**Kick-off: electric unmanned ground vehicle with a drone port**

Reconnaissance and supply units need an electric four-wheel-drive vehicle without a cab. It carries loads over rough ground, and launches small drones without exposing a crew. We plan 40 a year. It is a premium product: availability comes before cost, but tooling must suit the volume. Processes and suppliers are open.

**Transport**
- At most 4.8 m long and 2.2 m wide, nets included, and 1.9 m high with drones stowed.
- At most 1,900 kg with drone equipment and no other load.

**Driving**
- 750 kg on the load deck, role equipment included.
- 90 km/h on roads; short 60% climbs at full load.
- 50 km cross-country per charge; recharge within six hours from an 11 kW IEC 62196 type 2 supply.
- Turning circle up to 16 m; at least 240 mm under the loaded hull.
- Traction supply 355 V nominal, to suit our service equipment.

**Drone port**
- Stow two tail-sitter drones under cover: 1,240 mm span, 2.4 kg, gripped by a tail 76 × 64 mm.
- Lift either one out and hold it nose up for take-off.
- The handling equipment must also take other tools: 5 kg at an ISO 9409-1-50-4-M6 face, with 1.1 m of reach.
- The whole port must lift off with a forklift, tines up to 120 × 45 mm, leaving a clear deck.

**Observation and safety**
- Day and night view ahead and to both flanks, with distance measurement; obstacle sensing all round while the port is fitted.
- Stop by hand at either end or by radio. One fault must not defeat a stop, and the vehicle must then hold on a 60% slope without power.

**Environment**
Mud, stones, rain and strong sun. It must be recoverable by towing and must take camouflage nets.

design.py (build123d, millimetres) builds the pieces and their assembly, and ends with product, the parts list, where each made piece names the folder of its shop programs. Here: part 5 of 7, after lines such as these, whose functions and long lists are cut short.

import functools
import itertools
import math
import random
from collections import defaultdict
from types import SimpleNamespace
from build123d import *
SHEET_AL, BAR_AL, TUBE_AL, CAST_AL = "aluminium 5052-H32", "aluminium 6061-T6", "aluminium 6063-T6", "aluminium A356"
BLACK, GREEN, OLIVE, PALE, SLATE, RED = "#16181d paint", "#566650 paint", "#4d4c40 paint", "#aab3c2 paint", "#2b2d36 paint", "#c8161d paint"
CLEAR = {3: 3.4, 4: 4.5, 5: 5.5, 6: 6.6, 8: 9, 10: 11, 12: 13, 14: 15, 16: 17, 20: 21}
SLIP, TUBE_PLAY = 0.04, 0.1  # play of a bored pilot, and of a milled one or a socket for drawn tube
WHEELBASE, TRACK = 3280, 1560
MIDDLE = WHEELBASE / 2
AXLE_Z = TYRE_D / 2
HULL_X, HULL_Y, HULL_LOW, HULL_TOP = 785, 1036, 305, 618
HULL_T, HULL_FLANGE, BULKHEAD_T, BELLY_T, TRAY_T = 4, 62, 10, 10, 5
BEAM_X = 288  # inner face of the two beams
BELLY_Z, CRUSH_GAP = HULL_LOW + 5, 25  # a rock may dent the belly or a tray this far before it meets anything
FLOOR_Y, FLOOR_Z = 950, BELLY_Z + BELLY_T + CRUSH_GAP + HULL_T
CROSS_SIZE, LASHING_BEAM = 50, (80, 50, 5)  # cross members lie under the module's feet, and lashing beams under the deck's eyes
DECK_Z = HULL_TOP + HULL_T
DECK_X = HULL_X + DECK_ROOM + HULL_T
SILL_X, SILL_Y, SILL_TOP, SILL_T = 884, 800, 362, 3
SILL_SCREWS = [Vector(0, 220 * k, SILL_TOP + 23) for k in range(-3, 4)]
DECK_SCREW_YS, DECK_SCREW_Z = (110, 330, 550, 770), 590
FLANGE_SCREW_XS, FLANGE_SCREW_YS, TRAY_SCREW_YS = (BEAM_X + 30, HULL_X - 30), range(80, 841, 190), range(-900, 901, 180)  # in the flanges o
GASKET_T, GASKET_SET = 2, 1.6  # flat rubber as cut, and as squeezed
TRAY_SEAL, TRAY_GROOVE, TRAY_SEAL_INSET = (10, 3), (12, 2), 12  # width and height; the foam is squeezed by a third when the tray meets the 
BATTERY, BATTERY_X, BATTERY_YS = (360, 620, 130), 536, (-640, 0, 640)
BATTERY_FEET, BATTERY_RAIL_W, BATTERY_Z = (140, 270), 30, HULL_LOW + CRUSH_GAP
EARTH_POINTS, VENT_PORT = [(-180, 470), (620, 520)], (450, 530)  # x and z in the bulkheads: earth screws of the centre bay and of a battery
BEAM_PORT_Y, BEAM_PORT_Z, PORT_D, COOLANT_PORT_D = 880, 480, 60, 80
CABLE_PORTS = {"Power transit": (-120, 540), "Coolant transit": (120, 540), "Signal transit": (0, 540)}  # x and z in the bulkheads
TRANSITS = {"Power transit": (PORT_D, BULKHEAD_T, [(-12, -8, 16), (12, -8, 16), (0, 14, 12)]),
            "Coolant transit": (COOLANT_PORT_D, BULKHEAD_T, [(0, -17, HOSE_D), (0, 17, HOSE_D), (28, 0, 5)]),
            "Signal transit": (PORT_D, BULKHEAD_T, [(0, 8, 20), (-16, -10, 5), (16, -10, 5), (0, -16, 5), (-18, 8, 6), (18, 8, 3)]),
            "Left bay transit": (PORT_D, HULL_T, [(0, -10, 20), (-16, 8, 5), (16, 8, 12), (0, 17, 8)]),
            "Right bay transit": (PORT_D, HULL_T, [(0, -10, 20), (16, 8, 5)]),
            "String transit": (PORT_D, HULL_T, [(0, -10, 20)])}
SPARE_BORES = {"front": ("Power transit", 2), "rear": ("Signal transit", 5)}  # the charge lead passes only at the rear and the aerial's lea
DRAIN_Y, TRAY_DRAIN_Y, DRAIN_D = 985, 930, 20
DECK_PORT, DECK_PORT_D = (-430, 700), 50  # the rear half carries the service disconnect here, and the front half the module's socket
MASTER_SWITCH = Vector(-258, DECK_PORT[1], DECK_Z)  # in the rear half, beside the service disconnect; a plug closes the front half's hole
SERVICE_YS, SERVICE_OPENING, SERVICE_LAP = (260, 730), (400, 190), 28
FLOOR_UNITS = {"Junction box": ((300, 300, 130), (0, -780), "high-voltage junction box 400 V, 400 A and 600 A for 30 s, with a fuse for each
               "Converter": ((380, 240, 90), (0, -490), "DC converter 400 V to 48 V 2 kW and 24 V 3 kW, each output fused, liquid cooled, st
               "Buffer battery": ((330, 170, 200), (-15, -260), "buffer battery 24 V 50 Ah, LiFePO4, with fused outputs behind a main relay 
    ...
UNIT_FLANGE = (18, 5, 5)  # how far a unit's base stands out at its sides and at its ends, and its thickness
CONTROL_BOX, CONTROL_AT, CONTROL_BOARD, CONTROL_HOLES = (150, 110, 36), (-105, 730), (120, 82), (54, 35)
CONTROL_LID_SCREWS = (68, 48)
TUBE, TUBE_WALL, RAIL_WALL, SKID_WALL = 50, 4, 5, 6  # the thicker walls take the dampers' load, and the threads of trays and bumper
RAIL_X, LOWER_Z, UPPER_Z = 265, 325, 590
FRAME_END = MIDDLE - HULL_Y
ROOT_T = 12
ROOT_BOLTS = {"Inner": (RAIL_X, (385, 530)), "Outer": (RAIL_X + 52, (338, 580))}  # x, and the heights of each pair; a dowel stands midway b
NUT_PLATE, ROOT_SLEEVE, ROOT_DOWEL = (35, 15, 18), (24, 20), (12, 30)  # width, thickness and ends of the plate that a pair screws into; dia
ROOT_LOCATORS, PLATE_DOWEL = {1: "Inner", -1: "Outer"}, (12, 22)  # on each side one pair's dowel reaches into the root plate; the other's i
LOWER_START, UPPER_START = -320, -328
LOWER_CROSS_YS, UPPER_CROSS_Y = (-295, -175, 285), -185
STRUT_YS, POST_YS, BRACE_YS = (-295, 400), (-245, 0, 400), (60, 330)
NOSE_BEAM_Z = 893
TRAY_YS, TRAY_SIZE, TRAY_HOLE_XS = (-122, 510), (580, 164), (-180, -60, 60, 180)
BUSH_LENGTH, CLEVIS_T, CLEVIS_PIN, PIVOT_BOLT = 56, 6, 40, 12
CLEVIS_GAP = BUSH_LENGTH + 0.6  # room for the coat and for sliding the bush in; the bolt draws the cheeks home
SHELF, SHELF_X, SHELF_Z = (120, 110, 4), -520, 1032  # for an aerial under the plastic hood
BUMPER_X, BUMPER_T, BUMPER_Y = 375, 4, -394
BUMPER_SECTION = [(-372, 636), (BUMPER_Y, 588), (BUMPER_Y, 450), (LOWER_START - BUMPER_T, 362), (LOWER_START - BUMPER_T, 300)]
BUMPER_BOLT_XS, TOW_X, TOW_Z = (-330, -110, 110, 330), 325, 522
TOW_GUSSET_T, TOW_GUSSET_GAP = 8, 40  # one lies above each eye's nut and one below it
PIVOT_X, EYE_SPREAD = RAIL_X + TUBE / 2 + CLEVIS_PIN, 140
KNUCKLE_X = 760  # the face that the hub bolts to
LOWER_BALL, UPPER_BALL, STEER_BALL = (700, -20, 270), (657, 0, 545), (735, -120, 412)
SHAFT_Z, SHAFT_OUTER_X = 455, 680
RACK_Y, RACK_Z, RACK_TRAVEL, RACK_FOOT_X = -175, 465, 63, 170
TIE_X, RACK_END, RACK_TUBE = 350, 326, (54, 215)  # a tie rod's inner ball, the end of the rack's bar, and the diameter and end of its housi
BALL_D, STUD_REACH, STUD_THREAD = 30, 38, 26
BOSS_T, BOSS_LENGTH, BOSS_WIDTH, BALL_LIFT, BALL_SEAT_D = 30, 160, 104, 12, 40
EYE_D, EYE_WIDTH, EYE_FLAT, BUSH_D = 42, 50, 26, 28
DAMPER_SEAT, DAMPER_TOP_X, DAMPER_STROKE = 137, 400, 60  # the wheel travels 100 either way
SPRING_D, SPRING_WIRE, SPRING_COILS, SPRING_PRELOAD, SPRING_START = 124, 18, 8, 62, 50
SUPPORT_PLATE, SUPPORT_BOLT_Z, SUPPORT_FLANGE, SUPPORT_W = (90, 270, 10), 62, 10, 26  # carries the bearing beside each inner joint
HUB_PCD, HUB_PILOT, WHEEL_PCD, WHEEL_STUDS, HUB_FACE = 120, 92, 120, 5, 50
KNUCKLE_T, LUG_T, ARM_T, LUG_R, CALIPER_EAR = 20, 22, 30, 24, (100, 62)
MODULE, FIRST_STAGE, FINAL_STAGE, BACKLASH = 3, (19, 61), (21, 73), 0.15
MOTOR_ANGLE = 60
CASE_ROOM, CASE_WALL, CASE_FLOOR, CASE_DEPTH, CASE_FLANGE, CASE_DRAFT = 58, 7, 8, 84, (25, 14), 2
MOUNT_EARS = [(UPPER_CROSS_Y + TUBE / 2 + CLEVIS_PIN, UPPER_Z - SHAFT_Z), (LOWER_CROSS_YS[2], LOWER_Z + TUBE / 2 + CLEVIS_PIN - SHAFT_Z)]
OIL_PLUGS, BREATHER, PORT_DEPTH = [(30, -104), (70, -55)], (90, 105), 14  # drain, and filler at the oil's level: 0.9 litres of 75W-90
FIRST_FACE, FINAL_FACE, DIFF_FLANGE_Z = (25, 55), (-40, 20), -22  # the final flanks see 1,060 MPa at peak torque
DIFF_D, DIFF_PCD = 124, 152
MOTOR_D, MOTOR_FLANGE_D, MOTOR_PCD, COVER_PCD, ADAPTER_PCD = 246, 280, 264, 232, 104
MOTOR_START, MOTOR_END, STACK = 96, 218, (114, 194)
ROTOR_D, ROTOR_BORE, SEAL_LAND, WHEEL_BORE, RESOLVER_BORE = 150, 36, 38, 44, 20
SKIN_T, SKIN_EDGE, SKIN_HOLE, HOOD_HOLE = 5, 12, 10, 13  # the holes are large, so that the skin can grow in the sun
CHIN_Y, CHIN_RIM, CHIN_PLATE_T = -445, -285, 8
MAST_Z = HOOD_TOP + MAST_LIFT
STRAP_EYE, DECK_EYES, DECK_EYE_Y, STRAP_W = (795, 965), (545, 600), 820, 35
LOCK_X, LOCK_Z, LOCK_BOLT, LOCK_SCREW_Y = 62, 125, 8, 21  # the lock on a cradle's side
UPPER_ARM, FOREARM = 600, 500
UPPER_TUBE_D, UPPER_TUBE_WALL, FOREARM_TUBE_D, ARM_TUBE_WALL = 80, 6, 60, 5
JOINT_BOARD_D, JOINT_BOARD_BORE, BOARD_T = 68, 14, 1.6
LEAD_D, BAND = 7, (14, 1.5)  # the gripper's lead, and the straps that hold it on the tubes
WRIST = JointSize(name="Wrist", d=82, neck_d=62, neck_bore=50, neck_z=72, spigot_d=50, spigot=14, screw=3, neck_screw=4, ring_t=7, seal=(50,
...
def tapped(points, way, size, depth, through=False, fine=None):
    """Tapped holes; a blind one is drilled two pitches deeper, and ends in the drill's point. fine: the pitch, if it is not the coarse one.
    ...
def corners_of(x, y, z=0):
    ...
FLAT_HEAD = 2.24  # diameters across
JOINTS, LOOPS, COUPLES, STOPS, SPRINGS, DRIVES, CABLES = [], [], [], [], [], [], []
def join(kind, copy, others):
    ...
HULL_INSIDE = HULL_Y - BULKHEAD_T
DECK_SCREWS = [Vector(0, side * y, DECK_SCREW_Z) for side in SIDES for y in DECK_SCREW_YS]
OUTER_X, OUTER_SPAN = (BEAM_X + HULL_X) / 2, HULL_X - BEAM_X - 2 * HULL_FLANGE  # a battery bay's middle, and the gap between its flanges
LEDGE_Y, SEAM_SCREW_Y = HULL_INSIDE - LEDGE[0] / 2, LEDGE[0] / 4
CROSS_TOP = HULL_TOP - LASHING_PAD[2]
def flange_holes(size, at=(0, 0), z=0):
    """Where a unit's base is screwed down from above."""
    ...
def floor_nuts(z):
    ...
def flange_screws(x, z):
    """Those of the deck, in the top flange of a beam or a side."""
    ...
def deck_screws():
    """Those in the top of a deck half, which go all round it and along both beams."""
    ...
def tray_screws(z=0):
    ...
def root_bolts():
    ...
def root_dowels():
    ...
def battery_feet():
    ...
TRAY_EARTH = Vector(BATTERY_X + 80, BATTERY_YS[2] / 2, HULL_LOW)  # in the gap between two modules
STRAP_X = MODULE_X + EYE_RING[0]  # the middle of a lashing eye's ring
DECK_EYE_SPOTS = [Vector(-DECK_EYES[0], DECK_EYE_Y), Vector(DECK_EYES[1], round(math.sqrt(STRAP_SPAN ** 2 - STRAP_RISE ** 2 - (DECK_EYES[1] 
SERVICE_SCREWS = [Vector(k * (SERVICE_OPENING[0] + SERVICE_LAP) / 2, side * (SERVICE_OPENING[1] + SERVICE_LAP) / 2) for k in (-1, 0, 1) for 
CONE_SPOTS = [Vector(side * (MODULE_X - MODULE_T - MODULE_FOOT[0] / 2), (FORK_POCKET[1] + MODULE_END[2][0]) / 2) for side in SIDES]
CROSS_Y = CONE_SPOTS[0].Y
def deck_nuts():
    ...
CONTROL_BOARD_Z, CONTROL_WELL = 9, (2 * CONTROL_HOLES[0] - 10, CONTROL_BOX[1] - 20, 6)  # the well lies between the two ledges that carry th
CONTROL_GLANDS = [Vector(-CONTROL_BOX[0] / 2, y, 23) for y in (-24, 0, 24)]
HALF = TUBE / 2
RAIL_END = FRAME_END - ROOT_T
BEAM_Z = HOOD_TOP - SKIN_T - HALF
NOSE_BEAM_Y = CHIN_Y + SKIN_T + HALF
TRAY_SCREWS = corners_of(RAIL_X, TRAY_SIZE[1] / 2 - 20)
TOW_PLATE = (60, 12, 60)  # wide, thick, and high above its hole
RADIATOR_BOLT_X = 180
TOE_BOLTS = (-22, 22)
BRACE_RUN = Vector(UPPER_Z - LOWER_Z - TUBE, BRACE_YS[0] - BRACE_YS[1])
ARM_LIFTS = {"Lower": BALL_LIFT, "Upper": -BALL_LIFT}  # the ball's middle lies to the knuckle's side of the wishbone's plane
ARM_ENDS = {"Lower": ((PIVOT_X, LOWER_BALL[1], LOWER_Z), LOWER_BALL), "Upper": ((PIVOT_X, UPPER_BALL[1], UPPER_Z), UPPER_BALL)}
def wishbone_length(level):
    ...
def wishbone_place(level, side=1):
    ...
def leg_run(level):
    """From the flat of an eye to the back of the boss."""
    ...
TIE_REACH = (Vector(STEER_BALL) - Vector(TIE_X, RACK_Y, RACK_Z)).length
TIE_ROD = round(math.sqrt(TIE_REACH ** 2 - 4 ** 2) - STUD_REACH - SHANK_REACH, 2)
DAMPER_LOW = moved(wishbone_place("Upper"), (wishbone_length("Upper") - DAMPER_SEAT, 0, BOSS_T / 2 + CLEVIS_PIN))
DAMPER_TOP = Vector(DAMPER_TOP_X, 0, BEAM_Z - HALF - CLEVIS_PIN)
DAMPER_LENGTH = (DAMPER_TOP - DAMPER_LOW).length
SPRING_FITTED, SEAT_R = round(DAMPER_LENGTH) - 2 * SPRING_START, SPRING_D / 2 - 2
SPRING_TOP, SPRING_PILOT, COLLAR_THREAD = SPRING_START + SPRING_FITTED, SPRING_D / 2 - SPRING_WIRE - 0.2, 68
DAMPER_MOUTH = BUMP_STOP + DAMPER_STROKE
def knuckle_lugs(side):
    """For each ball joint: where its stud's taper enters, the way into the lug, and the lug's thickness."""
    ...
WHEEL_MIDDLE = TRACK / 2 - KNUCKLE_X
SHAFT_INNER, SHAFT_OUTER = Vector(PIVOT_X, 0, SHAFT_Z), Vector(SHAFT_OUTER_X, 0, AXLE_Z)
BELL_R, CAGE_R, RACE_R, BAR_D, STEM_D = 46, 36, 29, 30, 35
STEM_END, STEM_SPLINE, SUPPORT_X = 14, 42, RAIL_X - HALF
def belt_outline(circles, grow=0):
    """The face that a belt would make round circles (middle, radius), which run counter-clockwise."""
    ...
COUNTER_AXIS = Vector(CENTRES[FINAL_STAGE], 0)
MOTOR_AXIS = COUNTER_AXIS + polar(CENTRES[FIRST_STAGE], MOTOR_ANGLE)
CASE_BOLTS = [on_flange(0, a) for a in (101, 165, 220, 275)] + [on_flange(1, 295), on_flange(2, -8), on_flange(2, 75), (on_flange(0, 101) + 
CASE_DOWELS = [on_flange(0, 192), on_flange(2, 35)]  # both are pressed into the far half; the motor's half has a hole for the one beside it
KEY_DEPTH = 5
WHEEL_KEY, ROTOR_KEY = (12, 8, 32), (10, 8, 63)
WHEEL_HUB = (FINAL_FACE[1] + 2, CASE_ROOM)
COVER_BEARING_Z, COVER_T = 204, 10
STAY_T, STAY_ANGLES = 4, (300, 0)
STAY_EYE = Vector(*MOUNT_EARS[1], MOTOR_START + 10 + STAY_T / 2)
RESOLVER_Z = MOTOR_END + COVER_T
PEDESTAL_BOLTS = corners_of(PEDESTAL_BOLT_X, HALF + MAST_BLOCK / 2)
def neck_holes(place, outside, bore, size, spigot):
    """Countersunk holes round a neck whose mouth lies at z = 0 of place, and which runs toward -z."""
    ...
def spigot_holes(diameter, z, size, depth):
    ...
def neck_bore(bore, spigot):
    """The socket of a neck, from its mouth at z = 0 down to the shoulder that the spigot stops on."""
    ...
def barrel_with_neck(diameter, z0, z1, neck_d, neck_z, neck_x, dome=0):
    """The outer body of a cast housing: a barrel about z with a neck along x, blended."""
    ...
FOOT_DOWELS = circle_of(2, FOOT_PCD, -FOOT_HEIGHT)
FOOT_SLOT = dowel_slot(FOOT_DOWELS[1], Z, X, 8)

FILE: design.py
@piece(made(BAR_AL, "black anodised aluminium"))
def make_arm_foot():
    j = SHOULDER
    with BuildPart() as foot:
        turned([(20, -FOOT_HEIGHT), (FOOT_D / 2, -FOOT_HEIGHT, 0.5), (FOOT_D / 2, FOOT_T - FOOT_HEIGHT, 1), (j.neck_d / 2, FOOT_T - FOOT_HEIGHT), (j.neck_d / 2, 0, 0.5),
                *neck_bore(j.spigot_d, j.spigot)[:-1], (20, -j.spigot, 1)])
        neck_holes(Location(), j.neck_d, j.spigot_d, j.neck_screw, j.spigot)
        drilled(circle_of(4, FOOT_PCD, -FOOT_HEIGHT, 45), Z, CLEAR[8], FOOT_T)
        drilled(FOOT_DOWELS[:1], Z, 8, FOOT_T, ream=True)
        extrude(FOOT_SLOT, FOOT_T, dir=Z, mode=CUT)
    return foot.part


UPPER_TUBE = UPPER_ARM - SHOULDER.neck_x - ELBOW.neck_x + SHOULDER.spigot + ELBOW.spigot
FOREARM_TUBE = FOREARM - ROOT_NECK_X + ELBOW.spigot - WRIST.neck_x - FOREARM_END


def drawn_tube(diameter, wall, length):
    turned([(diameter / 2 - wall, 0), (diameter / 2, 0), (diameter / 2, length), (diameter / 2 - wall, length)])


@piece(made(BAR_AL, "#4a4b58 anodised aluminium"))
def make_upper_arm_tube():
    with BuildPart() as tube:
        drawn_tube(UPPER_TUBE_D, UPPER_TUBE_WALL, UPPER_TUBE)
        for z in (SHOULDER.spigot / 2, UPPER_TUBE - ELBOW.spigot / 2):
            spigot_holes(UPPER_TUBE_D, z, ELBOW.neck_screw, UPPER_TUBE_WALL + 0.5)
    return tube.part


def root_mouth():
    return aim((ROOT_NECK_X, 0, ROOT_Z), X, Z)


ROOT_DOME = [(ELBOW.spigot_d / 2 - 4, ROOT_LENGTH + 7, 14), (0, ROOT_LENGTH + 7)]
ROOT_SOCKET = FOREARM_TUBE_D + TUBE_PLAY


def root_room():
    """The hollow of the forearm's root: the socket for the elbow's flange with the room behind it, and the neck's."""
    socket, way = [(r, -z) for r, z in neck_bore(ELBOW.spigot_d, ELBOW.spigot)], FOREARM_TUBE_D / 2 - 4
    return (lathe_shape([(0, 0), *socket, *ROOT_DOME]),
            root_mouth() * lathe_shape([(0, 0), *neck_bore(ROOT_SOCKET, ELBOW.spigot)[:-1], (way, -ELBOW.spigot), (way, -ROOT_NECK_X), (0, -ROOT_NECK_X)]))


@piece(made(CAST_AL, SLATE))
def make_forearm_root():
    with BuildPart() as root:
        add(forearm_root_body())
        add(list(root_room()), mode=CUT)
        neck_holes(aim((0, 0, 0), -Z, X), ROOT_D, ELBOW.spigot_d, ELBOW.neck_screw, ELBOW.spigot)
        neck_holes(root_mouth(), ROOT_NECK_D, FOREARM_TUBE_D, ELBOW.neck_screw, ELBOW.spigot)
    return root.part


def forearm_root_body(stock=0):
    return barrel_with_neck(ROOT_D, -stock, ROOT_LENGTH + 14, ROOT_NECK_D, ROOT_Z, ROOT_NECK_X + stock, dome=20)

@piece(made(BAR_AL, "#3a3c48 anodised aluminium"))
def make_forearm_tube():
    with BuildPart() as tube:
        drawn_tube(FOREARM_TUBE_D, ARM_TUBE_WALL, FOREARM_TUBE)
        spigot_holes(FOREARM_TUBE_D, ELBOW.spigot / 2, ELBOW.neck_screw, ARM_TUBE_WALL + 0.5)
        drilled([(FOREARM_TUBE_D / 2, 0, FOREARM_TUBE + FOREARM_PIN_Z)], -X, 5, ARM_TUBE_WALL + 0.5, ream=True)
    return tube.part


@piece(made(BAR_AL, "black anodised aluminium"))
def make_forearm_end():
    j, plug = WRIST, FOREARM_TUBE_D / 2 - ARM_TUBE_WALL - 0.1
    top, bore = FOREARM_END + j.spigot, j.spigot_d / 2 - 2 * j.neck_screw
    with BuildPart() as end:
        turned([(bore, -30, 0.5), (plug, -30, 1), (plug, 0), (j.neck_d / 2 + 1, 0, 0.5), (j.neck_d / 2 + 1, FOREARM_END - 0.2, 0.5), (j.spigot_d / 2 - SLIP / 2, FOREARM_END - 0.2),
                (j.spigot_d / 2 - SLIP / 2, top, 0.6), (bore, top, 3)])
        spigot_holes(j.spigot_d, top - j.spigot / 2, j.neck_screw, 2 * j.neck_screw + 0.5)
        drilled([(plug, 0, FOREARM_PIN_Z)], -X, 5, plug - bore + 0.5, ream=True)
    return end.part


@piece(made(BAR_AL, "black anodised aluminium"))
def make_tool_flange():
    j = WRIST
    with BuildPart() as flange:  # its face is ISO 9409-1-50-4-M6
        turned([*[(r, -z) for r, z in neck_bore(j.spigot_d, j.spigot)[:-1]], (8, j.spigot, 0.5), (8, TOOL_FLANGE_T - 6), (TOOL_PILOT / 2, TOOL_FLANGE_T - 6), (TOOL_PILOT / 2, TOOL_FLANGE_T, 0.5),
                (TOOL_D / 2, TOOL_FLANGE_T, 0.5), (TOOL_D / 2, 0, 0.5)])
        neck_holes(aim((0, 0, 0), -Z, X), TOOL_D, j.spigot_d, j.neck_screw, j.spigot)
        tapped(circle_of(4, TOOL_PCD, TOOL_FLANGE_T), -Z, 6, 10)
        pin_holes([polar(TOOL_PCD / 2, TOOL_PIN_ANGLE, TOOL_FLANGE_T)], -Z, TOOL_PIN, 8)
    return flange.part


@piece(lambda diameter: bought(f"hook-and-loop cable strap 14 wide, for a tube of {diameter}", "polyamide fabric", "#15161a fabric", 4))
def make_cable_strap(diameter):
    width, t = BAND
    with BuildPart() as strap:  # the lead lies toward x
        for grow, mode in ((t, Mode.ADD), (0, CUT)):
            extrude(belt_outline([((0, 0), diameter / 2), (((diameter + LEAD_D) / 2, 0), LEAD_D / 2)], grow), width / 2, both=True, mode=mode)
    return strap.part


# ================================================================ Gripper and drone

SLIDE_TOP = GRIP_PLATE_T + SLIDE_HEIGHT
JAW_Y = TAIL_H / 2 + 1.7  # the jaws' inner faces, behind their pads, which are squeezed by 0.3
JAW_SCREWS = [Vector(x, JAW_Y - 10, SLIDE_TOP + 8) for x in (-10, 10)]
GRIPPER_LEAD = Vector(44, 0, 0)
GRIP_SLOT = dowel_slot(polar(TOOL_PCD / 2, TOOL_PIN_ANGLE, GRIP_PLATE_T), -Z, polar(1, TOOL_PIN_ANGLE), TOOL_PIN)  # the pilot centres the plate, and the flange's dowel only keeps it from turning
GRIPPER = "electric gripper slide with servo motor and worm, 24 V, 150 N, stroke 15"  # it could close 3 further than the drone's tail lets it


@piece(made(BAR_AL, "aluminium"))
def make_gripper_plate():
    with BuildPart() as plate:
        turned([(0, -4), (TOOL_PILOT / 2 - SLIP / 2, -4, 0.5), (TOOL_PILOT / 2 - SLIP / 2, 0), (GRIP_PLATE_D / 2, 0, 1), (GRIP_PLATE_D / 2, GRIP_PLATE_T, 0.5), (0, GRIP_PLATE_T)])
        drilled(circle_of(4, TOOL_PCD, GRIP_PLATE_T), -Z, CLEAR[6], GRIP_PLATE_T, countersink=FLAT_HEAD * 6)
        tapped([p + Z * GRIP_PLATE_T for p in gripper_feet()], -Z, 4, GRIP_PLATE_T, through=True)
        drilled(circle_of(4, GRIP_PCD, GRIP_PLATE_T, 45), -Z, CLEAR[4], GRIP_PLATE_T)
        drilled([GRIPPER_LEAD + Z * GRIP_PLATE_T], -Z, 12, GRIP_PLATE_T)
        extrude(GRIP_SLOT, GRIP_PLATE_T, dir=-Z, mode=CUT)
    return plate.part


def gripper_feet():
    return corners_of(26, 22)


@piece(bought(GRIPPER, "aluminium", "black anodised aluminium", 330))
def make_gripper_slide():
    with BuildPart() as slide:
        block((-20, 20), (-46, 52), (GRIP_PLATE_T, SLIDE_TOP), radius=4)
        block((-31, 31), (-28, 28), (GRIP_PLATE_T, GRIP_PLATE_T + 5), radius=3)
        block((-16, 16), (-JAW_Y - 8, 18 - JAW_Y), (SLIDE_TOP, SLIDE_TOP + 8))  # the fixed jaw's seat
        block((-8, 8), (JAW_Y - 21, JAW_Y + 2 + JAW_STROKE), (SLIDE_TOP - 8, SLIDE_TOP), CUT)
        drilled([p + Z * GRIP_PLATE_T for p in gripper_feet()], Z, CLEAR[4], 5)
        tapped([(p.X, -p.Y, p.Z) for p in JAW_SCREWS], -Z, 4, 7)
    return slide.part


@piece(bought(GRIPPER, "steel", "bright steel", 60))
def make_gripper_carriage():
    with BuildPart() as carriage:
        block((-16, 16), (JAW_Y - 18, JAW_Y + 8), (SLIDE_TOP + 0.2, SLIDE_TOP + 8))
        block((-7.95, 7.95), (JAW_Y - 17.5, JAW_Y + 1.5), (SLIDE_TOP - 7.95, SLIDE_TOP + 1))
        tapped(JAW_SCREWS, -Z, 4, 7)
    return carriage.part


def jaw_outline():
    foot, back = SLIDE_TOP + 8, JAW_Y + JAW_T
    return [(JAW_Y - 17, foot), (back, foot), (back, JAW_TOP - 24, 20), (back + 6, JAW_TOP, 1), (back, JAW_TOP, 1), (JAW_Y, JAW_TOP - 24, 20), (JAW_Y, foot + 6, 5.5), (JAW_Y - 17, foot + 6)]


@piece(made(BAR_AL, "anodised aluminium"))
def make_gripper_jaw():
    with BuildPart() as jaw:
        prism(Plane.YZ, jaw_outline(), JAW_W / 2, both=True)
        drilled(JAW_SCREWS, Z, CLEAR[4], 6)
    return jaw.part


@piece(made("rubber EPDM", "black rubber"))
def make_jaw_pad():
    with BuildPart() as pad:
        with BuildSketch():
            RectangleRounded(JAW_W - 6, 70, 4)
        extrude(amount=2)
    return pad.part


@piece(made("PA12", "#45454f plastic"))
def make_gripper_cup():
    r, low, top = CUP_D / 2, GRIP_PLATE_T, GRIP_PLATE_T + CUP_HEIGHT
    with BuildPart() as cup:
        add(lathe_shape([(GRIP_PLATE_D / 2 - CUP_WALL, low), (GRIP_PLATE_D / 2, low), (r, top - 26, 20), (r - 14, top), (r - 18, top - 2), (r - CUP_WALL, top - 27, 16)]))
        for p in circle_of(4, GRIP_PCD, low, 45):  # bosses, tied to the wall
            rod(p, p + Z * 14, 15)
        drilled(circle_of(4, GRIP_PCD, low, 45), Z, 5, 9)
        with Locations((0, 0, low)):  # rain runs out here
            with PolarLocations(GRIP_PLATE_D / 2, 4):
                Box(4 * CUP_WALL, *CUP_DRAIN, align=(Align.CENTER, Align.CENTER, Align.MIN), mode=CUT)
        block((-JAW_W / 2 - 3, JAW_W / 2 + 3), (30, r), (top - 20, top), CUT)  # room for the moving jaw
        block((5 - r, r - 5), (-14, 14), (TAIL_Z - 5, TAIL_Z))  # the bridge that the drone's tail stands on
    return cup.part


@piece(dict(bought="INSERT M4x8", finish="brass"))
def make_insert():
    with BuildPart() as insert:
        turned([(2, 0), (2.5, 0), (2.5, -8), (2, -8)])
    return insert.part


DRONE = "tail-sitter drone, 1240 span, with battery"


@functools.cache
def fuselage():
    return Solid.make_loft([Wire([Edge.make_ellipse(w / 2, h / 2, Plane.XY.offset(z))]) for z, w, h in FUSELAGE])


def hatch_zone():
    return Solid.make_box(BODY_W, 60, 200, Plane(origin=(-BODY_W / 2, 24, 336)))


def aerofoil(x, trailing, leading, thickness):
    shape = [(0.25, 0.16), (0.5, 0.38), (0.72, 0.5), (0.92, 0.36)]
    side = lambda s: [Vector(x, s * thickness * t, trailing + (leading - trailing) * c) for c, t in shape]
    curve = Edge.make_spline([Vector(x, 0.8, trailing), *side(1), Vector(x, 0, leading), *side(-1)[::-1], Vector(x, -0.8, trailing)])
    return Wire([curve, Edge.make_line(curve @ 1, curve @ 0)])


@functools.cache
def wing(side):
    return Solid.make_loft([aerofoil(side * x, *section) for x, *section in WING], ruled=True)


@piece(bought(DRONE, "foam and glass laminate", "#eceef5 plastic", 1300, prop=True))
def make_drone_airframe():
    with BuildPart() as airframe:
        add(fuselage())
        add(hatch_zone(), mode=CUT)
        drilled([(0, -BODY_W / 2, CRADLE_FOOT - LOCK_Z)], Y, LOCK_BOLT + 1, 17)  # for the bolt of a cradle's lock
        for side in SIDES:
            add(wing(side))
            add(Pos(side * POD_X, 0, 0) * lathe_shape([(0, 380), (8, 400), (15, 450), (15, POD_Z), (0, POD_Z)]))  # motor pod
            rod((side * STRUT_X, 0, 310), (side * STRUT_X, 0, 172), 5)  # landing strut
            for x0, x1, z in ((66, 244, 356), (268, 556, 326)):  # hinge lines of the elevons
                block((side * x0, side * x1), (2.5, 20), (z, z + 2.5), CUT)
            for x, z in ((66, 356), (553, 326)):  # and their ends
                block((side * x, side * (x + 3)), (-20, 20), (FUSELAGE[0][0] - 6, z), CUT)
    return airframe.part


@piece(bought(DRONE, "plastic, with cells", "#23232b plastic", 450, prop=True))
def make_drone_hatch():
    with BuildPart() as hatch:
        add(fuselage())
        add(hatch_zone(), mode=Mode.INTERSECT)
    return hatch.part


@piece(bought(DRONE, "plastic", "#23232b plastic", 30, prop=True))
def make_wing_joint(side):
    x, trailing, leading, thickness = WING[1]
    with BuildPart() as rib:  # holds the outer wing, with a latch
        add(Solid.extrude(Face(aerofoil(side * (x - 8), trailing - 14, leading + 6, thickness + 7)), X * side * 16))
        block((side * (x - 14), side * (x + 32)), (6, 18), (394, 412), radius=4, along=Axis.Y)
        add(wing(side), mode=CUT)
    return rib.part


@piece(bought(DRONE, "carbon laminate", "#8d8f99 plastic", 350, prop=True))
def make_drone_tail():
    with BuildPart() as tail:
        block((-38, 38), (-TAIL_H / 2, TAIL_H / 2), (TAIL_Z, FUSELAGE[0][0]), radius=20)
        chamfer(tail.edges().group_by(Axis.Z)[0], 8)
    return tail.part


@piece(bought(DRONE, "brushless motor with propeller", "#1c1c22 plastic", 110))
def make_drone_motor():
    with BuildPart() as motor:
        add(lathe_shape([(0, 0), (15, 0), (15, 36), (17, 36), (17, 62), (11, 66), (11, 76, 7), (0, 82)]))
        for turn in (0, 180):
            add(Pos(0, 0, 70) * Rot(0, 0, turn) * Solid.make_loft([Wire([Edge.make_ellipse(w, 1.2, Plane.YZ.offset(x).rotated((pitch, 0, 0)))]) for x, w, pitch in ((6, 4, 14), (45, 8, 8), (115, 3, 4))]))
    return motor.part


# ================================================================ Building the hull

HALVES = (Rot(0, 0, 0), Rot(0, 0, 180))
HULL = Pos(0, MIDDLE, 0)
ENDS = {"front": Location(), "rear": Pos(0, WHEELBASE, 0) * Rot(0, 0, 180)}


def within(stage, place=Location(), body=None):
    """The same stage, seen from another place."""
    view = stage.group(stage.name, place, body)
    view.steps = stage.steps
    return view


def clinch(stage, points, way, sheet, via=None):
    stage.put_all("Clinch nut", [aim(p, way) for p in points], [way * 8, via] if via else way, 80, press=sheet)


def grommets(stage, sizes, points, way, sheet):
    """sizes: hole, wall and bore."""
    stage.put_all("Grommet {}x{}x{}".format(*sizes), [aim(p, way) for p in points], way, 20, snap=sheet)


def weld_hull(hull):
    """Gives its belly plate, beams and bulkheads."""
    floor = hull.put("Hull floor", Pos(0, 0, FLOOR_Z - HULL_T))
    clinch(hull, floor_nuts(FLOOR_Z - HULL_T), -Z, floor)
    views, beams, sides = [within(hull, half) for half in HALVES], [], []
    for view, name in zip(views, ("left", "right")):
        beam = view.group(f"{name} beam")
        beams.append(beam.put("Hull beam", weld=floor))
        clinch(beam, [(FLANGE_SCREW_XS[0], y, HULL_LOW + HULL_T) for y in TRAY_SCREW_YS], Z, beams[-1], X * 80)
        clinch(beam, flange_screws(FLANGE_SCREW_XS[0], HULL_TOP - HULL_T), -Z, beams[-1], X * 80)
        view.mount(beam, X, 150)
    belly = hull.put("Belly plate", Pos(0, 0, BELLY_Z), -Z, weld=beams)
    cross_z = CROSS_TOP - CROSS_SIZE / 2
    hull.put_all("Centre cross member", [Pos(0, side * CROSS_Y, cross_z) for side in SIDES], Z, weld=beams)
    hull.put("Centre seam strip", Pos(0, 0, HULL_TOP), Z, weld=beams)
    for view, beam, name in zip(views, beams, ("left", "right")):
        members = view.put_all("Outer cross member", [Pos(OUTER_X, side * CROSS_Y, cross_z) for side in SIDES], X, weld=beam)
        lashing = view.put_all("Lashing beam", [Pos(OUTER_X, side * DECK_EYE_Y, CROSS_TOP - LASHING_BEAM[1] / 2) for side in SIDES], X, weld=beam)
        flank = view.group(f"{name} hull side")
        sides.append(flank.put("Hull side", weld=members + lashing))
        clinch(flank, [p + X * (HULL_X - HULL_T) for p in SILL_SCREWS + DECK_SCREWS], -X, sides[-1])
        clinch(flank, [(FLANGE_SCREW_XS[1], y, HULL_LOW + HULL_T) for y in TRAY_SCREW_YS], Z, sides[-1], X * -80)
        clinch(flank, flange_screws(FLANGE_SCREW_XS[1], HULL_TOP - HULL_T), -Z, sides[-1], X * -80)
        view.mount(flank, X, 150)
        view.put("Outer seam strip", Pos(OUTER_X, 0, HULL_TOP), Z, weld=[beam, sides[-1]])
        spots = [CONE_SPOTS[0], -CONE_SPOTS[1], DECK_EYE_SPOTS[1], -DECK_EYE_SPOTS[0]]
        for spot, member in zip(spots, members + lashing):
            view.put("Lashing pad", Pos(spot + Z * HULL_TOP) * Rot(0, 0, 90), Z, 30, weld=member)
    bulkheads = [view.put("Bulkhead", Pos(0, HULL_INSIDE, 0), Y, weld=[belly, *beams, *sides]) for view in views]
    for view, bulkhead, order in zip(views, bulkheads, SIDES):
        view.put("Centre ledge", Pos(0, LEDGE_Y, HULL_TOP), Z, weld=[bulkhead, *beams])  # the welds of all ledges and seam strips are dressed flush
        for side, beam, flank in zip(SIDES, beams[::order], sides[::order]):
            for z, way in ((HULL_TOP, Z), (HULL_LOW, -Z)):
                view.put("Outer ledge", aim((side * OUTER_X, LEDGE_Y, z), way, X), way, weld=[bulkhead, beam, flank])
    return belly, beams, bulkheads


BAY_TRANSITS = {(1, -1): "Left bay transit", (-1, -1): "Right bay transit", (1, 1): "String transit", (-1, 1): "String transit"}  # by the signs of x and y


def bay_port(side, end):
    """The place of a transit in a beam, about the hull's middle; z points into the centre bay."""
    return aim((side * BEAM_X, end * BEAM_PORT_Y, BEAM_PORT_Z), -side * X, -side * Y)


def build_hull(vehicle):
    hull = within(vehicle, HULL)
    belly, beams, bulkheads = weld_hull(hull)
    for (side, end), name in BAY_TRANSITS.items():
        hull.put(name, bay_port(side, end), -side * X, 20, snap=beams[side < 0])
    for half, bulkhead, end in zip(HALVES, bulkheads, ("rear", "front")):
        view = within(hull, half)
        for name, (x, z) in CABLE_PORTS.items():
            place = aim((-x, HULL_Y, z), Y, -X)
            transit = view.put(name, place, Y, 20, snap=bulkhead)
            if name == SPARE_BORES[end][0]:
                across, up, d = TRANSITS[name][2][SPARE_BORES[end][1]]
                view.put(f"Sealing plug {d}", place * Pos(across, up, 3), Y, 30, press=transit)
        view.put("Drain valve", Pos(0, DRAIN_Y, BELLY_Z + BELLY_T), [Z * 60, Y * -60, Z * 260], snap=belly)
        view.screws("button", 6, 10, [(x, HULL_INSIDE, z) for x, z in EARTH_POINTS], -Y, via=[Y * -70, Z * 200])
        for side in SIDES:
            view.put("Pack vent", aim((side * VENT_PORT[0], HULL_Y, VENT_PORT[1]), Y), Y, 40)
            view.put("Deck nut", aim((side * VENT_PORT[0], HULL_INSIDE, VENT_PORT[1]), -Y), [Y * -80, Z * 200])
            for (pair, (x, _)), (_, z) in zip(ROOT_BOLTS.items(), root_dowels()):
                pin, start = ("Root dowel", (BULKHEAD_T + ROOT_DOWEL[1]) / 2) if pair == ROOT_LOCATORS[side] else ("Nut plate dowel", PLATE_DOWEL[1] + 1)
                dowel = view.put(pin, aim((side * x, HULL_Y - start, z), Y), Y, 40, press=bulkhead)
                view.put(f"{pair} nut plate", aim((side * x, HULL_INSIDE, z), -Y, X), [Y * -70, side * X * (80 if x > BEAM_X else -30), Z * 320], press=dowel)


CONTROLLER = Pos(*CONTROL_AT, FLOOR_Z + UNIT_FLANGE[2])


def fit_electrics(vehicle):
    hull = within(vehicle, HULL)
    asides = {"Converter": 200, "Charger": 200, "Junction box": 10}  # each comes down between the cross members, and slides to its place
    for name, (size, at, *_) in FLOOR_UNITS.items():
        hull.put(name, Pos(*at, FLOOR_Z), [Z * 5, Y * asides.get(name, 0), Z * 320] if name in asides else Z, 320)
        hull.screws("button", 6, 16, flange_holes(size, at, FLOOR_Z + UNIT_FLANGE[2]), Z)
    box = hull.group("vehicle controller", CONTROLLER)
    grommets(box, (12, 5, 8), CONTROL_GLANDS, -X, box.put("Controller case"))
    box.put("Controller base", Pos(0, 0, -UNIT_FLANGE[2]), -Z, 20)
    box.screws("flat", 6, 16, corners_of(*CONTROL_LID_SCREWS, -UNIT_FLANGE[2]), -Z)
    box.put("Controller board", Pos(0, 0, CONTROL_BOARD_Z), [Z * 4, X * 1, Z * 40])
    box.screws("cap", 3, 6, corners_of(*CONTROL_HOLES, CONTROL_BOARD_Z + BOARD_T), Z)
    box.put("Controller lid", Pos(0, 0, CONTROL_BOX[2]), Z, 20)  # on a bead of silicone sealant
    box.screws("cap", 4, 12, corners_of(*CONTROL_LID_SCREWS, CONTROL_BOX[2] + 3), Z)
    hull.mount(box, Z, 330)
    hull.screws("button", 6, 16, flange_holes(CONTROL_BOX, CONTROL_AT, FLOOR_Z + UNIT_FLANGE[2]), Z)
    for half, name in zip(HALVES, ("left", "right")):
        view = within(hull, half)
        pack = view.group(f"{name} battery")
        tray = pack.put("Battery tray", Pos(0, 0, HULL_LOW))
        pack.put("Tray gasket", Pos(0, 0, HULL_LOW - TRAY_GROOVE[1]), Z, 10, glue=tray)
        pack.put_all("Drain valve", [Pos(BATTERY_X, side * TRAY_DRAIN_Y, HULL_LOW) for side in SIDES], Z, 20, snap=tray)
        pack.screws("button", 6, 10, [TRAY_EARTH], Z)
        pack.put_all("Battery rail", [Pos(BATTERY_X + side * BATTERY_FEET[0], 0, HULL_LOW) for side in SIDES], Z, 30)  # on thermal paste
        pack.put_all("Battery module", [Pos(BATTERY_X, y, BATTERY_Z) for y in BATTERY_YS], Z, 30)
        pack.screws("button", 8, 50, [p + Z * (HULL_LOW - BELLY_T) for p in battery_feet()], -Z)  # with sealant under their heads
        view.mount(pack, -Z, 200)
        view.screws("button", 6, 20, tray_screws(HULL_LOW - BELLY_T), -Z)


def strap_line(spot):
    """From a deck eye's ring to the ring on the module that its strap runs to."""
    return spot + Z * (DECK_Z + EYE_RING[0]), Vector(math.copysign(STRAP_X, spot.X), -STRAP_EYE[0], STRAP_EYE[1])


def close_hull(vehicle):
    """Deck and sills. Gives the halves of the deck."""
    hull, decks = within(vehicle, HULL), []
    for half, name in zip(HALVES, ("rear", "front")):
        view = within(hull, half)
        deck = view.group(f"{name} deck")
        sheet = deck.put("Deck")
        decks.append(sheet)
        clinch(deck, [p + Z * HULL_TOP for p in deck_nuts()], -Z, sheet)
        deck.put("Service disconnect" if name == "rear" else "Deck socket", Pos(*DECK_PORT, DECK_Z), Z, 60)
        deck.put("Deck nut", aim((*DECK_PORT, HULL_TOP), -Z), -Z, 60)
        if name == "rear":
            deck.put("Master switch", MASTER_SWITCH, Z, 30)
            deck.put("Socket nut", aim(MASTER_SWITCH - Z * HULL_T, -Z), -Z, 30)
        else:
            deck.put("Deck sealing plug", MASTER_SWITCH, Z, 20, press=sheet)
        view.mount(deck, Z, 80)  # on a thin bead of sealant along the hull's rim, both beams and the seam
        view.screws("button", 6, 16, deck_screws(), Z)
        view.put_all("Locating cone", [p + Z * DECK_Z for p in CONE_SPOTS], Z, 30)
        for y in SERVICE_YS:
            cover = within(view, Pos(0, y, DECK_Z))
            cover.put("Service gasket", way=Z, travel=10, glue=sheet)
            cover.put("Service cover", Pos(0, 0, GASKET_SET), Z, 10)
            cover.screws("button", 6, 16, [p + Z * (GASKET_SET + HULL_T) for p in SERVICE_SCREWS], Z)
        for side in SIDES:
            view.put_all("Deck shim", [aim((side * HULL_X, y, DECK_SCREW_Z), side * X) for y in DECK_SCREW_YS], [Z * -40, side * X * 150])  # slid up under the flange with a dab of sealant
            view.screws("button", 6, 16, [(side * DECK_X, y, DECK_SCREW_Z) for y in DECK_SCREW_YS], side * X)
    for half in HALVES:
        view = within(hull, half)
        view.put("Sill", way=X)
        view.screws("button", 6, 12, [p + X * (HULL_X + SILL_T) for p in SILL_SCREWS], X)
    return decks


def fit_deck_eyes(vehicle):
    eyes = []
    for half, spot in itertools.product(HALVES, DECK_EYE_SPOTS):
        low, high = strap_line(spot)
        eyes.append(within(vehicle, HULL * half).put("Eye bolt", aim(spot + Z * DECK_Z, Z, Vector(high.X - low.X, high.Y - low.Y)), Z, 30))
    return eyes


# ================================================================ Building an end: frame, drive unit, steering and two corners


def weld_frame(end, toe_posts):
    """On a jig, whose bars run through each pair of clevises and whose pins hold the root plates. Gives the lower rails."""
    along_y, upright = Rot(0, 0, 90), Rot(0, 90, 0)
    put = functools.partial(end.put, travel=120)
    rails, posts, gussets, lower = defaultdict(list), defaultdict(list), {}, "Rear lower rail" if toe_posts else "Lower rail"
    rails["low"].append(put(lower, Pos(RAIL_X, (LOWER_START + TUBE + RAIL_END) / 2, LOWER_Z) * along_y))
    cross = [put(name, Pos(0, y, LOWER_Z), -X, weld=rails["low"]) for name, y in zip(("Rack tube", "Cross tube"), LOWER_CROSS_YS[1:])]
    rails["low"].append(put(lower, Pos(-RAIL_X, (LOWER_START + TUBE + RAIL_END) / 2, LOWER_Z) * along_y, -X, weld=cross))
    skid = put("Skid tube", Pos(0, LOWER_CROSS_YS[0], LOWER_Z), -Y, weld=rails["low"])
    for tube, x, y in ((skid, RADIATOR_BOLT_X, LOWER_CROSS_YS[0]), (cross[0], RACK_FOOT_X, RACK_Y)):
        end.put_all("Crush sleeve", [Pos(side * x, y, LOWER_Z) for side in SIDES], Z, 60, weld=tube)
    for side, low in zip(SIDES, rails["low"] * toe_posts):
        end.put_all("Crush sleeve", [Pos(side * RAIL_X, RACK_Y + y, LOWER_Z) for y in TOE_BOLTS], Z, 60, weld=low)
    put("Clevis", Pos(0, LOWER_CROSS_YS[2], LOWER_Z + HALF + CLEVIS_PIN) * Plane(origin=(0, 0, 0), x_dir=Z, z_dir=-Y).location, Z, weld=cross[1])
    put("Clevis", aim((STAY_EYE.Z, LOWER_CROSS_YS[2], LOWER_Z + HALF + CLEVIS_PIN), -X, Z), Z, weld=cross[1])
    tie = None
    for side, low in zip(SIDES, rails["low"]):
        struts = [put("Strut", Pos(side * RAIL_X, y, (LOWER_Z + UPPER_Z) / 2) * upright, Z, weld=under) for y, under in zip(STRUT_YS, (skid, low))]
        struts.append(put("Brace", aim((side * RAIL_X, sum(BRACE_YS) / 2, (LOWER_Z + UPPER_Z) / 2), -X, Vector(0, BRACE_RUN.Y, BRACE_RUN.X)), Z, weld=low))
        gussets[side] = end.put_all("Tow gusset", [Pos(0, 0, TOW_Z + s * (TOW_GUSSET_GAP + TOW_GUSSET_T) / 2) * Rot(0, 90 - 90 * side, 0) for s in SIDES], Vector(side, -1), 80, weld=struts[0])
        high = put("Upper rail", Pos(side * RAIL_X, (UPPER_START + RAIL_END) / 2, UPPER_Z) * along_y, Z, weld=struts + ([tie] if tie else []))
        rails["high"].append(high)
        tie = tie or put("Cross tube", Pos(0, UPPER_CROSS_Y, UPPER_Z), Z, weld=high)
        put("Root plate", Rot(90, 0, 0) * Pos(0, 0, ROOT_T / 2 - FRAME_END) * Rot(0, 90 - 90 * side, 0), Y, weld=[low, high])
        end.put("Support plate", aim((side * SUPPORT_X, 0, SHAFT_Z), side * X, Y), [X * -side * 20, Z * 300], weld=[low, high])
        for rail, ((x, y, z), _) in zip((low, high), ARM_ENDS.values()):
            end.put_all("Clevis", [Pos(side * x, y + s * EYE_SPREAD, z) * Rot(0, 0, 90 - 90 * side) for s in SIDES], side * X, 60, weld=rail)
        for y in POST_YS:
            posts[y].append(put("Post", Pos(side * RAIL_X, y, (UPPER_Z + BEAM_Z) / 2) * upright, Z, weld=high))
    put("Clevis", Pos(0, MOUNT_EARS[0][0], UPPER_Z) * along_y, Y, weld=tie)
    beam = put("Bumper beam", Pos(0, UPPER_START - HALF, UPPER_Z), -Y, weld=rails["high"])
    for side in SIDES:
        end.put("Tow plate", aim((side * TOW_X, BUMPER_Y + BUMPER_T + TOW_PLATE[1], TOW_Z), -Y, X), -Y, 60, weld=[beam, *gussets[side]])
    for y in POST_YS:
        top = put("Hood beam" if y else "Tower beam", Pos(0, y, BEAM_Z), Z, weld=posts[y])
        if not y:
            end.put_all("Clevis", [Pos(side * DAMPER_TOP.X, 0, DAMPER_TOP.Z) * upright for side in SIDES], -Z, 60, weld=top)
            end.put_all("Mast block", [p + Z * MAST_Z for p in PEDESTAL_BOLTS], Z, 60, weld=top)
        elif y < 0:
            end.put("Aerial shelf", Pos(SHELF_X, y + HALF + SHELF[1] / 2, SHELF_Z), Z, 60, weld=top)
    horns = [put("Nose horn", Pos(side * RAIL_X, (POST_YS[0] + NOSE_BEAM_Y) / 2, NOSE_BEAM_Z) * along_y, -Y, weld=post) for side, post in zip(SIDES, posts[POST_YS[0]])]
    nose = put("Nose beam", Pos(0, NOSE_BEAM_Y, NOSE_BEAM_Z), -Y, weld=horns)
    put("Chin plate", aim((0, CHIN_Y + SKIN_T + CHIN_PLATE_T, 0), -Y, X), -Z, weld=nose)
    return rails["low"]


def meshed(turn, teeth, way, other):
    """How far a gear of other teeth stands turned, to mesh with one that stands at turn; way is the angle from that one to it."""
    return way + 180 + 180 / other - (turn - way) * teeth / other


def pivot_bush(stage, place, eyes, fixed, way):
    bush, _ = stage.unit([("Pivot bush", place), ("Pivot sleeve", place, fixed)], way, 60)
    join("press", bush, eyes)


UNIT = aim((0, 0, SHAFT_Z), X, Y)

def drive_unit(end, name):
    axle, counter, rotor = f"{name} axle", f"{name} countershaft", f"{name} rotor"
    unit = end.group(f"{name} drive unit", UNIT)
    counter_turn = meshed(0, FINAL_STAGE[1], 0, FINAL_STAGE[0])
    on_counter = Pos(COUNTER_AXIS) * Rot(0, 0, counter_turn)
    on_motor = Pos(MOTOR_AXIS) * Rot(0, 0, meshed(counter_turn, FIRST_STAGE[1], MOTOR_ANGLE, FIRST_STAGE[0]))
    halves, lid = {}, unit.group(f"{name} case lid")
    for side, stage, case in ((-1, unit, "Far side case"), (1, lid, "Motor side case")):
        halves[side] = stage.put(case)
        stage.put(f"Shaft seal {STEM_D}x47x7", aim(Z * side * CASE_DEPTH, -side * Z), side * Z, 20, press=halves[side])
    unit.put_all("Dowel", [p - Z * 10 for p in CASE_DOWELS], Z, 30, press=halves[-1])

    def press_bearings(stage, shaft, numbers):
        """Each is pressed on its shaft by its inner ring."""
        for side, number in zip(SIDES, numbers):
            inner, _ = stage.bearing(number, aim(Z * side * CASE_ROOM, Z * side), side * Z, stage.body, "chassis", travel=200)
            join("press", inner, shaft)

    gears = unit.group(f"{name} gear set", body=axle)
    carrier = gears.put("Differential")
    final = gears.put("Final gear", way=Z, travel=110)
    gears.screws("cap", 10, 30, circle_of(8, DIFF_PCD, DIFF_FLANGE_Z - 12), -Z)
    press_bearings(gears, carrier, (1010, 1010))
    lay = gears.group(f"{name} counter gears", on_counter, counter)
    shaft = lay.put("Countershaft")
    lay.put("Parallel key {}x{}x{}".format(*WHEEL_KEY), Pos(WHEEL_BORE / 2 - KEY_DEPTH, 0, sum(WHEEL_HUB) / 2), X, 20)
    wheel = lay.put("First stage wheel", way=Z, travel=80, press=shaft)
    press_bearings(lay, shaft, (208, 208))
    gears.mount(lay, X, 120)
    spindle = gears.group(f"{name} motor shaft", on_motor, rotor)
    pinion = spindle.put("Motor shaft")
    press_bearings(spindle, pinion, (6208, 6206))
    gears.mount(spindle, polar(1, MOTOR_ANGLE), 120)
    unit.mount(gears, Z, 200)  # the three shafts go in together, in mesh, and their outer rings slide into the seats
    unit.mount(lid, Z, 260)
    unit.screws("cap", 8, 25, [p - Z * CASE_FLANGE[1] for p in CASE_BOLTS], -Z)  # the halves, the motor's adapter and its cover go on with anaerobic flange sealant
    unit.put_all("Oil plug", [aim((*port, -CASE_ROOM - PORT_DEPTH), -Z) for port in OIL_PLUGS], -Z, 20)
    unit.put("Breather", aim((*BREATHER, -CASE_ROOM - PORT_DEPTH), -Z), -Z, 20)
    for ear in MOUNT_EARS:
        pivot_bush(unit, Pos(*ear), halves[-1], "chassis", -Z)

    motor, turning = within(unit, Pos(MOTOR_AXIS)), within(unit, on_motor, rotor)
    adapter = motor.put("Motor adapter", way=Z, travel=170)
    motor.screws("flat", 8, 25, circle_of(4, ADAPTER_PCD, MOTOR_START + 2, 45), Z)
    motor.put(f"Shaft seal {SEAL_LAND}x62x7", aim((0, 0, MOTOR_START + 2), -Z), Z, 150, press=adapter)
    turning.put("Parallel key {}x{}x{}".format(*ROTOR_KEY), Pos(ROTOR_BORE / 2 - KEY_DEPTH, 0, sum(STACK) / 2), X, 20)
    magnets = turning.put("Traction rotor", way=Z, travel=130)
    turning.put("Rotor nut", Pos(0, 0, STACK[1]), Z, 60)
    stator, _ = motor.unit([("Traction stator", Location()), ("Traction windings", Location())], Z, 150)
    motor.screws("cap", 8, 20, [polar(MOTOR_PCD / 2, angle, MOTOR_START + 10) for angle in range(0, 360, 60) if angle not in STAY_ANGLES], Z)
    inner, _ = motor.bearing(6206, Pos(0, 0, COVER_BEARING_Z), Z, rotor, travel=40)
    join("press", inner, pinion)
    motor.put("Motor cover", way=Z, travel=50)
    motor.screws("cap", 6, 20, circle_of(6, COVER_PCD, RESOLVER_Z), Z)
    turning.put("Resolver rotor", way=Z, travel=30, press=pinion)
    motor.put("Resolver stator", way=Z, travel=30)
    motor.screws("cap", 4, 10, circle_of(3, 76, RESOLVER_Z + 3), Z)
    end.mount(unit, [Vector(0, 30, 45), Z * 75, Y * 800])
    for y, z in MOUNT_EARS:
        pivot_bolt(end, Vector(0, y, SHAFT_Z + z), -X, nut_via=[Y * 60, Z * -200] if z < 0 else None)
    fitted = within(end, UNIT)
    stay = fitted.group(f"{name} motor stay")
    plate = stay.put("Motor stay", Pos(MOTOR_AXIS + Z * (MOTOR_START + 10)))
    pivot_bush(stay, aim(STAY_EYE, X), stay.put("Wishbone eye", aim(STAY_EYE, X, Y), -Y, 40, weld=plate), "chassis", X)
    fitted.mount(stay, [Z * 50, X * 500])
    fitted.screws("cap", 8, 25, [MOTOR_AXIS + polar(MOTOR_PCD / 2, angle, MOTOR_START + 10 + STAY_T) for angle in STAY_ANGLES], Z, via=[X * 400])
    pivot_bolt(end, moved(UNIT, STAY_EYE), Y, nut_via=[Z * -200])

    for body, middle in ((axle, Vector()), (counter, COUNTER_AXIS), (rotor, MOTOR_AXIS)):
        unit.joint(body, "hinge", "chassis", body, middle, Z if name == "front" else -Z)  # forward is positive at both ends
    COUPLES.append({"follows": counter, "drive": axle, "ratio": -FINAL_STAGE[1] / FINAL_STAGE[0], "between": [shaft, final]})
    COUPLES.append({"follows": rotor, "drive": counter, "ratio": -FIRST_STAGE[1] / FIRST_STAGE[0], "between": [pinion, wheel]})
    DRIVES.append({"joint": axle, "by": [stator, magnets], "rated": 1280, "peak": 2680, "speed": 3970, "brake": True})  # the brake is the two wheels' calipers, not one on the motor


def pivot_bolt(stage, middle, way, body=None, **ways):
    grip = CLEVIS_GAP + 2 * CLEVIS_T
    stage.through_bolts(PIVOT_BOLT, 90, [middle + way * (grip / 2)], way, grip, body=body, **ways)


def wishbone(corner, level, name, side):
    """One wishbone with its bushes and ball joint, as a group."""
    body, lift, length = f"{name} {level.lower()} wishbone", ARM_LIFTS[level], wishbone_length(level)
    place = wishbone_place(level, side)
    arm = corner.group(body, place, body)
    boss = arm.put("Ball boss", Pos(length, 0, 0))
    run, eyes = leg_run(level), []
    for flip in (Rot(0, 0, 0), Rot(180, 0, 0)):
        half = within(arm, flip)
        leg = half.put(f"{level} wishbone leg", aim(Vector(EYE_FLAT, EYE_SPREAD) + run / 2, Z, run), -X, 60, weld=boss)
        eyes.append(half.put("Wishbone eye", aim((0, EYE_SPREAD, 0), Y, X), -X, 60, weld=leg))
    if level == "Upper":
        arm.put("Clevis", Pos(length - DAMPER_SEAT, 0, BOSS_T / 2 + CLEVIS_PIN) * Rot(0, -90, 0), Z, 60, weld=boss)
    for s, eye in zip(SIDES, eyes):
        pivot_bush(arm, aim((0, s * EYE_SPREAD, 0), Y, seen_from(arm.place, X)), eye, "chassis", s * Y)
    toward = Z * math.copysign(1, lift)
    ball = (length, 0, lift)
    upright = seen_from(place, toward)
    housing, _ = arm.unit([("Ball joint housing", aim(ball, toward)), ("Ball joint stud", aim(ball, upright), f"{name} knuckle")], toward, 60)
    join("press", housing, boss)
    corner.mount(arm, -toward, 60)
    arm.joint(body, "hinge", "chassis", body, (0, 0, 0), -Y)
    return body


def corner_name(end_name, side):
    return f"{end_name} {'left' if (side > 0) == (end_name == 'front') else 'right'}"


def build_corner(end, end_name, side):
    name = corner_name(end_name, side)
    at = lambda p: Vector(side * Vector(p).X, Vector(p).Y, Vector(p).Z)
    out, knuckle, wheel, axle = side * X, f"{name} knuckle", f"{name} wheel", f"{end_name} axle"
    corner = end.group(f"{name} corner", body=knuckle)
    hub = within(corner, aim(at((KNUCKLE_X, 0, AXLE_Z)), out, Y))
    hub.put("Left knuckle" if side > 0 else "Right knuckle")
    hub.unit([("Hub bearing", Location()), ("Wheel hub", Location(), wheel)], Z, 40)
    hub.screws("bolt", 12, 35, circle_of(4, HUB_PCD, -KNUCKLE_T, 45), -Z)
    hub.put("Brake disc", way=Z, travel=100, body=wheel)
    hub.put("Caliper", way=X, travel=120)
    hub.screws("bolt", 12, 35, [(CALIPER_EAR[0], s * CALIPER_EAR[1], -KNUCKLE_T - 14) for s in SIDES], -Z)
    hub.joint(wheel, "hinge", knuckle, wheel, (0, 0, WHEEL_MIDDLE), Z if name.endswith("left") else -Z)

    tie, holder = f"{name} tie rod", "rack" if end_name == "front" else "chassis"
    root, tip = at((TIE_X, RACK_Y, RACK_Z)), at(STEER_BALL)
    level = Plane(origin=root, x_dir=tip - root, z_dir=(tip - root).cross(Z).cross(tip - root))
    line = level.location * Rot(0, -math.degrees(math.asin(4 / TIE_REACH)), 0)  # the rod runs 4 above the outer ball
    along = moved(line, X) - root
    link = corner.group(f"{name} link", body=tie)
    link.put("Tie rod", aim(root + along * STUD_REACH, along))
    link.unit([("Rack joint stud", aim(root, along)), ("Rack joint socket", aim(root, out), holder)], -along, 40)
    rod_end = link.group(f"{name} rod end")
    rod_end.unit([("Tie rod end", aim(tip, moved(line, -Z) - root, -along)), ("Tie rod stud", aim(tip, -Z), knuckle)])
    rod_end.put("Jam nut", aim(root + along * (STUD_REACH + TIE_ROD), along), -along, 40)
    link.mount(rod_end, along, 40)
    corner.mount(link, Z, 60)
    corner.joint(tie, "ball", holder, tie, root, along, range=[-28, 28])
    corner.loop(tie, knuckle, tip, Z, type="ball")

    lower, upper = (wishbone(corner, level, name, side) for level in ("Lower", "Upper"))
    corner.joint(knuckle, "ball", lower, knuckle, at(LOWER_BALL), Z, range={"tilt": [-25, 25], "lean": [-25, 25], "turn": [-38, 38]})
    corner.loop(upper, knuckle, at(UPPER_BALL), Z, type="ball")
    for seat, way, thick in knuckle_lugs(side):
        hub.nuts(16, [seat + way * thick], way, via=[Z * -90])

    inner, outer = at(SHAFT_INNER), at(SHAFT_OUTER)
    run = (outer - inner).normalized()
    cage_in, bar_in, bar_out, cage_out = (f"{name} {part}" for part in ("inner cage", "inner shaft", "outer shaft", "outer cage"))
    corner.unit([("Outer joint bell", aim(outer, -out, Y), wheel), ("Joint cage", aim(outer, -run, Y), cage_out), ("Outer shaft bar", aim(outer, -run, Y), bar_out), ("Joint boot", aim(outer, -run, Y), bar_out),
                 ("Inner shaft bar", aim(inner, run, Y), bar_in), ("Joint boot", aim(inner, run, Y), bar_in), ("Joint cage", aim(inner, run, Y), cage_in), ("Inner joint bell", aim(inner, out, Y), axle),
                 ("Support bearing", aim(at((SUPPORT_X, 0, SHAFT_Z)), out, Y), "chassis")], -out, 150)
    hub.put("Axle nut", Pos(0, 0, HUB_FACE), Z, 40, wheel)
    corner.joint(cage_in, "hinge", axle, cage_in, inner, Y)
    corner.joint(bar_in, "hinge", cage_in, bar_in, inner, run.cross(Y))
    corner.joint(f"{name} plunge", "slide", bar_in, bar_out, inner + run * 190, run, range=[-15, 15])
    corner.joint(cage_out, "hinge", bar_out, cage_out, outer, run.cross(Y))
    corner.loop(cage_out, wheel, outer, Y)
    end.mount(corner, out, 420)  # on a trolley, which holds the wishbones at ride height
    for s, aside in ((1, -230), (-1, 205)):
        end.screws("bolt", 10, 20, [at((SUPPORT_X + SUPPORT_FLANGE, 0, SHAFT_Z + s * SUPPORT_BOLT_Z))], out, via=[Y * aside, out * 600])
    for ((x, y, z), _), s in itertools.product(ARM_ENDS.values(), SIDES):
        pivot_bolt(end, at((x, y + s * EYE_SPREAD, z)), -s * Y, via=[Z * (-120 if z == LOWER_Z else 60), out * 60])

    barrel, plunger = f"{name} damper", f"{name} damper rod"
    low, high = at(DAMPER_LOW), at(DAMPER_TOP)
    strut = end.group(f"{name} coil-over", aim(low, high - low, Y.cross(high - low)), barrel)
    sleeves = [("Damper sleeve", aim((0, 0, z), Y, seen_from(strut.place, X)), holder) for z, holder in ((DAMPER_LENGTH, "chassis"), (0, upper))]
    body, rod_copy, *_ = strut.unit([("Damper body", Location()), ("Damper rod", Location(), plunger), *sleeves])
    spring = strut.put("Coil spring", Pos(0, 0, SPRING_START), Z, SPRING_FITTED + 80)
    strut.put("Spring collar", way=Z, travel=100)
    end.mount(strut, [out * 30 + Z * 9, out * 400])
    pivot_bolt(end, high, -Y)
    pivot_bolt(end, low, -Y, upper)
    strut.joint(barrel, "hinge", "chassis", barrel, (0, 0, DAMPER_LENGTH), Y)
    strut.joint(f"{name} suspension", "slide", barrel, plunger, (0, 0, DAMPER_MOUTH), Z, range=[-DAMPER_STROKE, DAMPER_STROKE])
    strut.loop(plunger, upper, (0, 0, 0), Y)
    STOPS.extend({"joint": f"{name} suspension", "at": s * DAMPER_STROKE, "between": [rod_copy, body]} for s in SIDES)
    SPRINGS.append({"copy": spring, "from": [plunger, strut.point((0, 0, SPRING_START))], "to": [barrel, strut.point((0, 0, SPRING_TOP))]})
    return name, hub.place


SERVICE_TRAY = {unit: Vector(x, TRAY_YS[1], UPPER_Z + HALF + TRAY_T) for unit, x in (("Brake actuator", -120), ("Coolant pump", 120))}


def equipment_tray(end, name, y, units):
    tray = end.group(name, Pos(0, y, UPPER_Z + HALF))
    tray.put("Equipment tray")
    for unit, x in units:
        tray.put(unit, Pos(x, 0, TRAY_T), Z, 30)
    tray.screws("button", 6, 16, [(x, 0, 0) for x in TRAY_HOLE_XS], -Z)
    end.mount(tray, [Z * 200, Y * -13, Z * 360] if y < 0 else Z, 560)
    end.screws("button", 5, 12, [p + Vector(0, y, UPPER_Z + HALF + TRAY_T) for p in TRAY_SCREWS], Z)


def build_end(vehicle, name):
    """Gives the name of each corner, and the place of its hub."""
    end = vehicle.group(f"{name} end", ENDS[name])
    rails = weld_frame(end, toe_posts=name == "rear")
    drive_unit(end, name)
    if name == "front":
        rack = Pos(0, RACK_Y, RACK_Z)
        bellows = [(part, rack * aim((0, 0, 0), side * X, side * Y), body) for side in SIDES for part, body in (("Rack bellows", None), ("Large bellows clamp", None), ("Small bellows clamp", "rack"))]
        housing, bar, *_ = end.unit([("Rack housing", rack), ("Rack bar", rack, "rack"), *bellows], [Z * 3, X * 750])
        end.screws("bolt", 12, 70, [(side * RACK_FOOT_X, RACK_Y, LOWER_Z - HALF) for side in SIDES], -Z)
        end.joint("steering", "slide", "chassis", "rack", rack.position, X, range=[-RACK_TRAVEL, RACK_TRAVEL])
        STOPS.extend({"joint": "steering", "at": -side * RACK_TRAVEL, "between": [f"Rack joint socket-{k}", housing]} for k, side in enumerate(SIDES, 1))
        DRIVES.append({"joint": "steering", "by": [housing, bar], "rated": 6000, "peak": 12000, "speed": 85})
        end.put("Radiator", Pos(0, LOWER_CROSS_YS[0], LOWER_Z + HALF), -Y, 150)
        end.screws("bolt", 12, 60, [(side * RADIATOR_BOLT_X, LOWER_CROSS_YS[0], LOWER_Z - HALF) for side in SIDES], -Z)
        equipment_tray(end, "service tray", TRAY_YS[1], [(unit, at.X) for unit, at in SERVICE_TRAY.items()])
    else:
        for side, rail in zip(SIDES, rails):
            end.put("Dowel", Pos(side * RAIL_X, RACK_Y, LOWER_Z + HALF - 8), [Z * 20, side * X * 120], press=rail)
            end.put("Toe post", Pos(side * RAIL_X, RACK_Y, LOWER_Z + HALF) * Rot(0, 0, -90 * side), [Z * 14, side * X * 210])
            end.screws("bolt", 12, 70, [*((side * RAIL_X, RACK_Y + y, LOWER_Z - HALF) for y in TOE_BOLTS), (side * RACK_FOOT_X, RACK_Y, LOWER_Z - HALF)], -Z)
    equipment_tray(end, f"{name} inverter", TRAY_YS[0], [("Inverter", 0)])
    hubs = [build_corner(end, name, side) for side in SIDES]
    shelf = Vector(SHELF_X, POST_YS[0] + HALF + SHELF[1] / 2, SHELF_Z)
    end.put("Satellite aerial", shelf, Z, 60)
    end.put("Socket nut", aim(shelf - Z * SHELF[2], -Z), [Z * -20, X * -400])
    end.put("Bumper", way=-Y, travel=120)
    end.screws("button", 6, 12, [(x, BUMPER_SECTION[-1][0], LOWER_Z) for x in BUMPER_BOLT_XS], -Y)
    end.put_all("Towing eye", [aim((side * TOW_X, BUMPER_Y, TOW_Z), -Y, X) for side in SIDES], -Y, 60)
    for side in SIDES:
        end.nuts(16, [(side * TOW_X, BUMPER_Y + BUMPER_T + TOW_PLATE[1], TOW_Z)], Y, via=[side * X * 600])
    seen = within(vehicle, ENDS[name])
    seen.mount(end, -Y, 100)
    for side in SIDES:  # class 10.9, tightened from outside to 45 kN
        seen.put_all("Bolt sleeve", [aim((side * x, RAIL_END, z), -Y) for x, z in root_bolts()], [Y * -10, side * X * 700])
        seen.screws("bolt", 12, 60, [(side * x, RAIL_END - ROOT_SLEEVE[1], z) for x, z in root_bolts()], -Y, via=[side * X * 700])
    return hubs


WHEELS = []
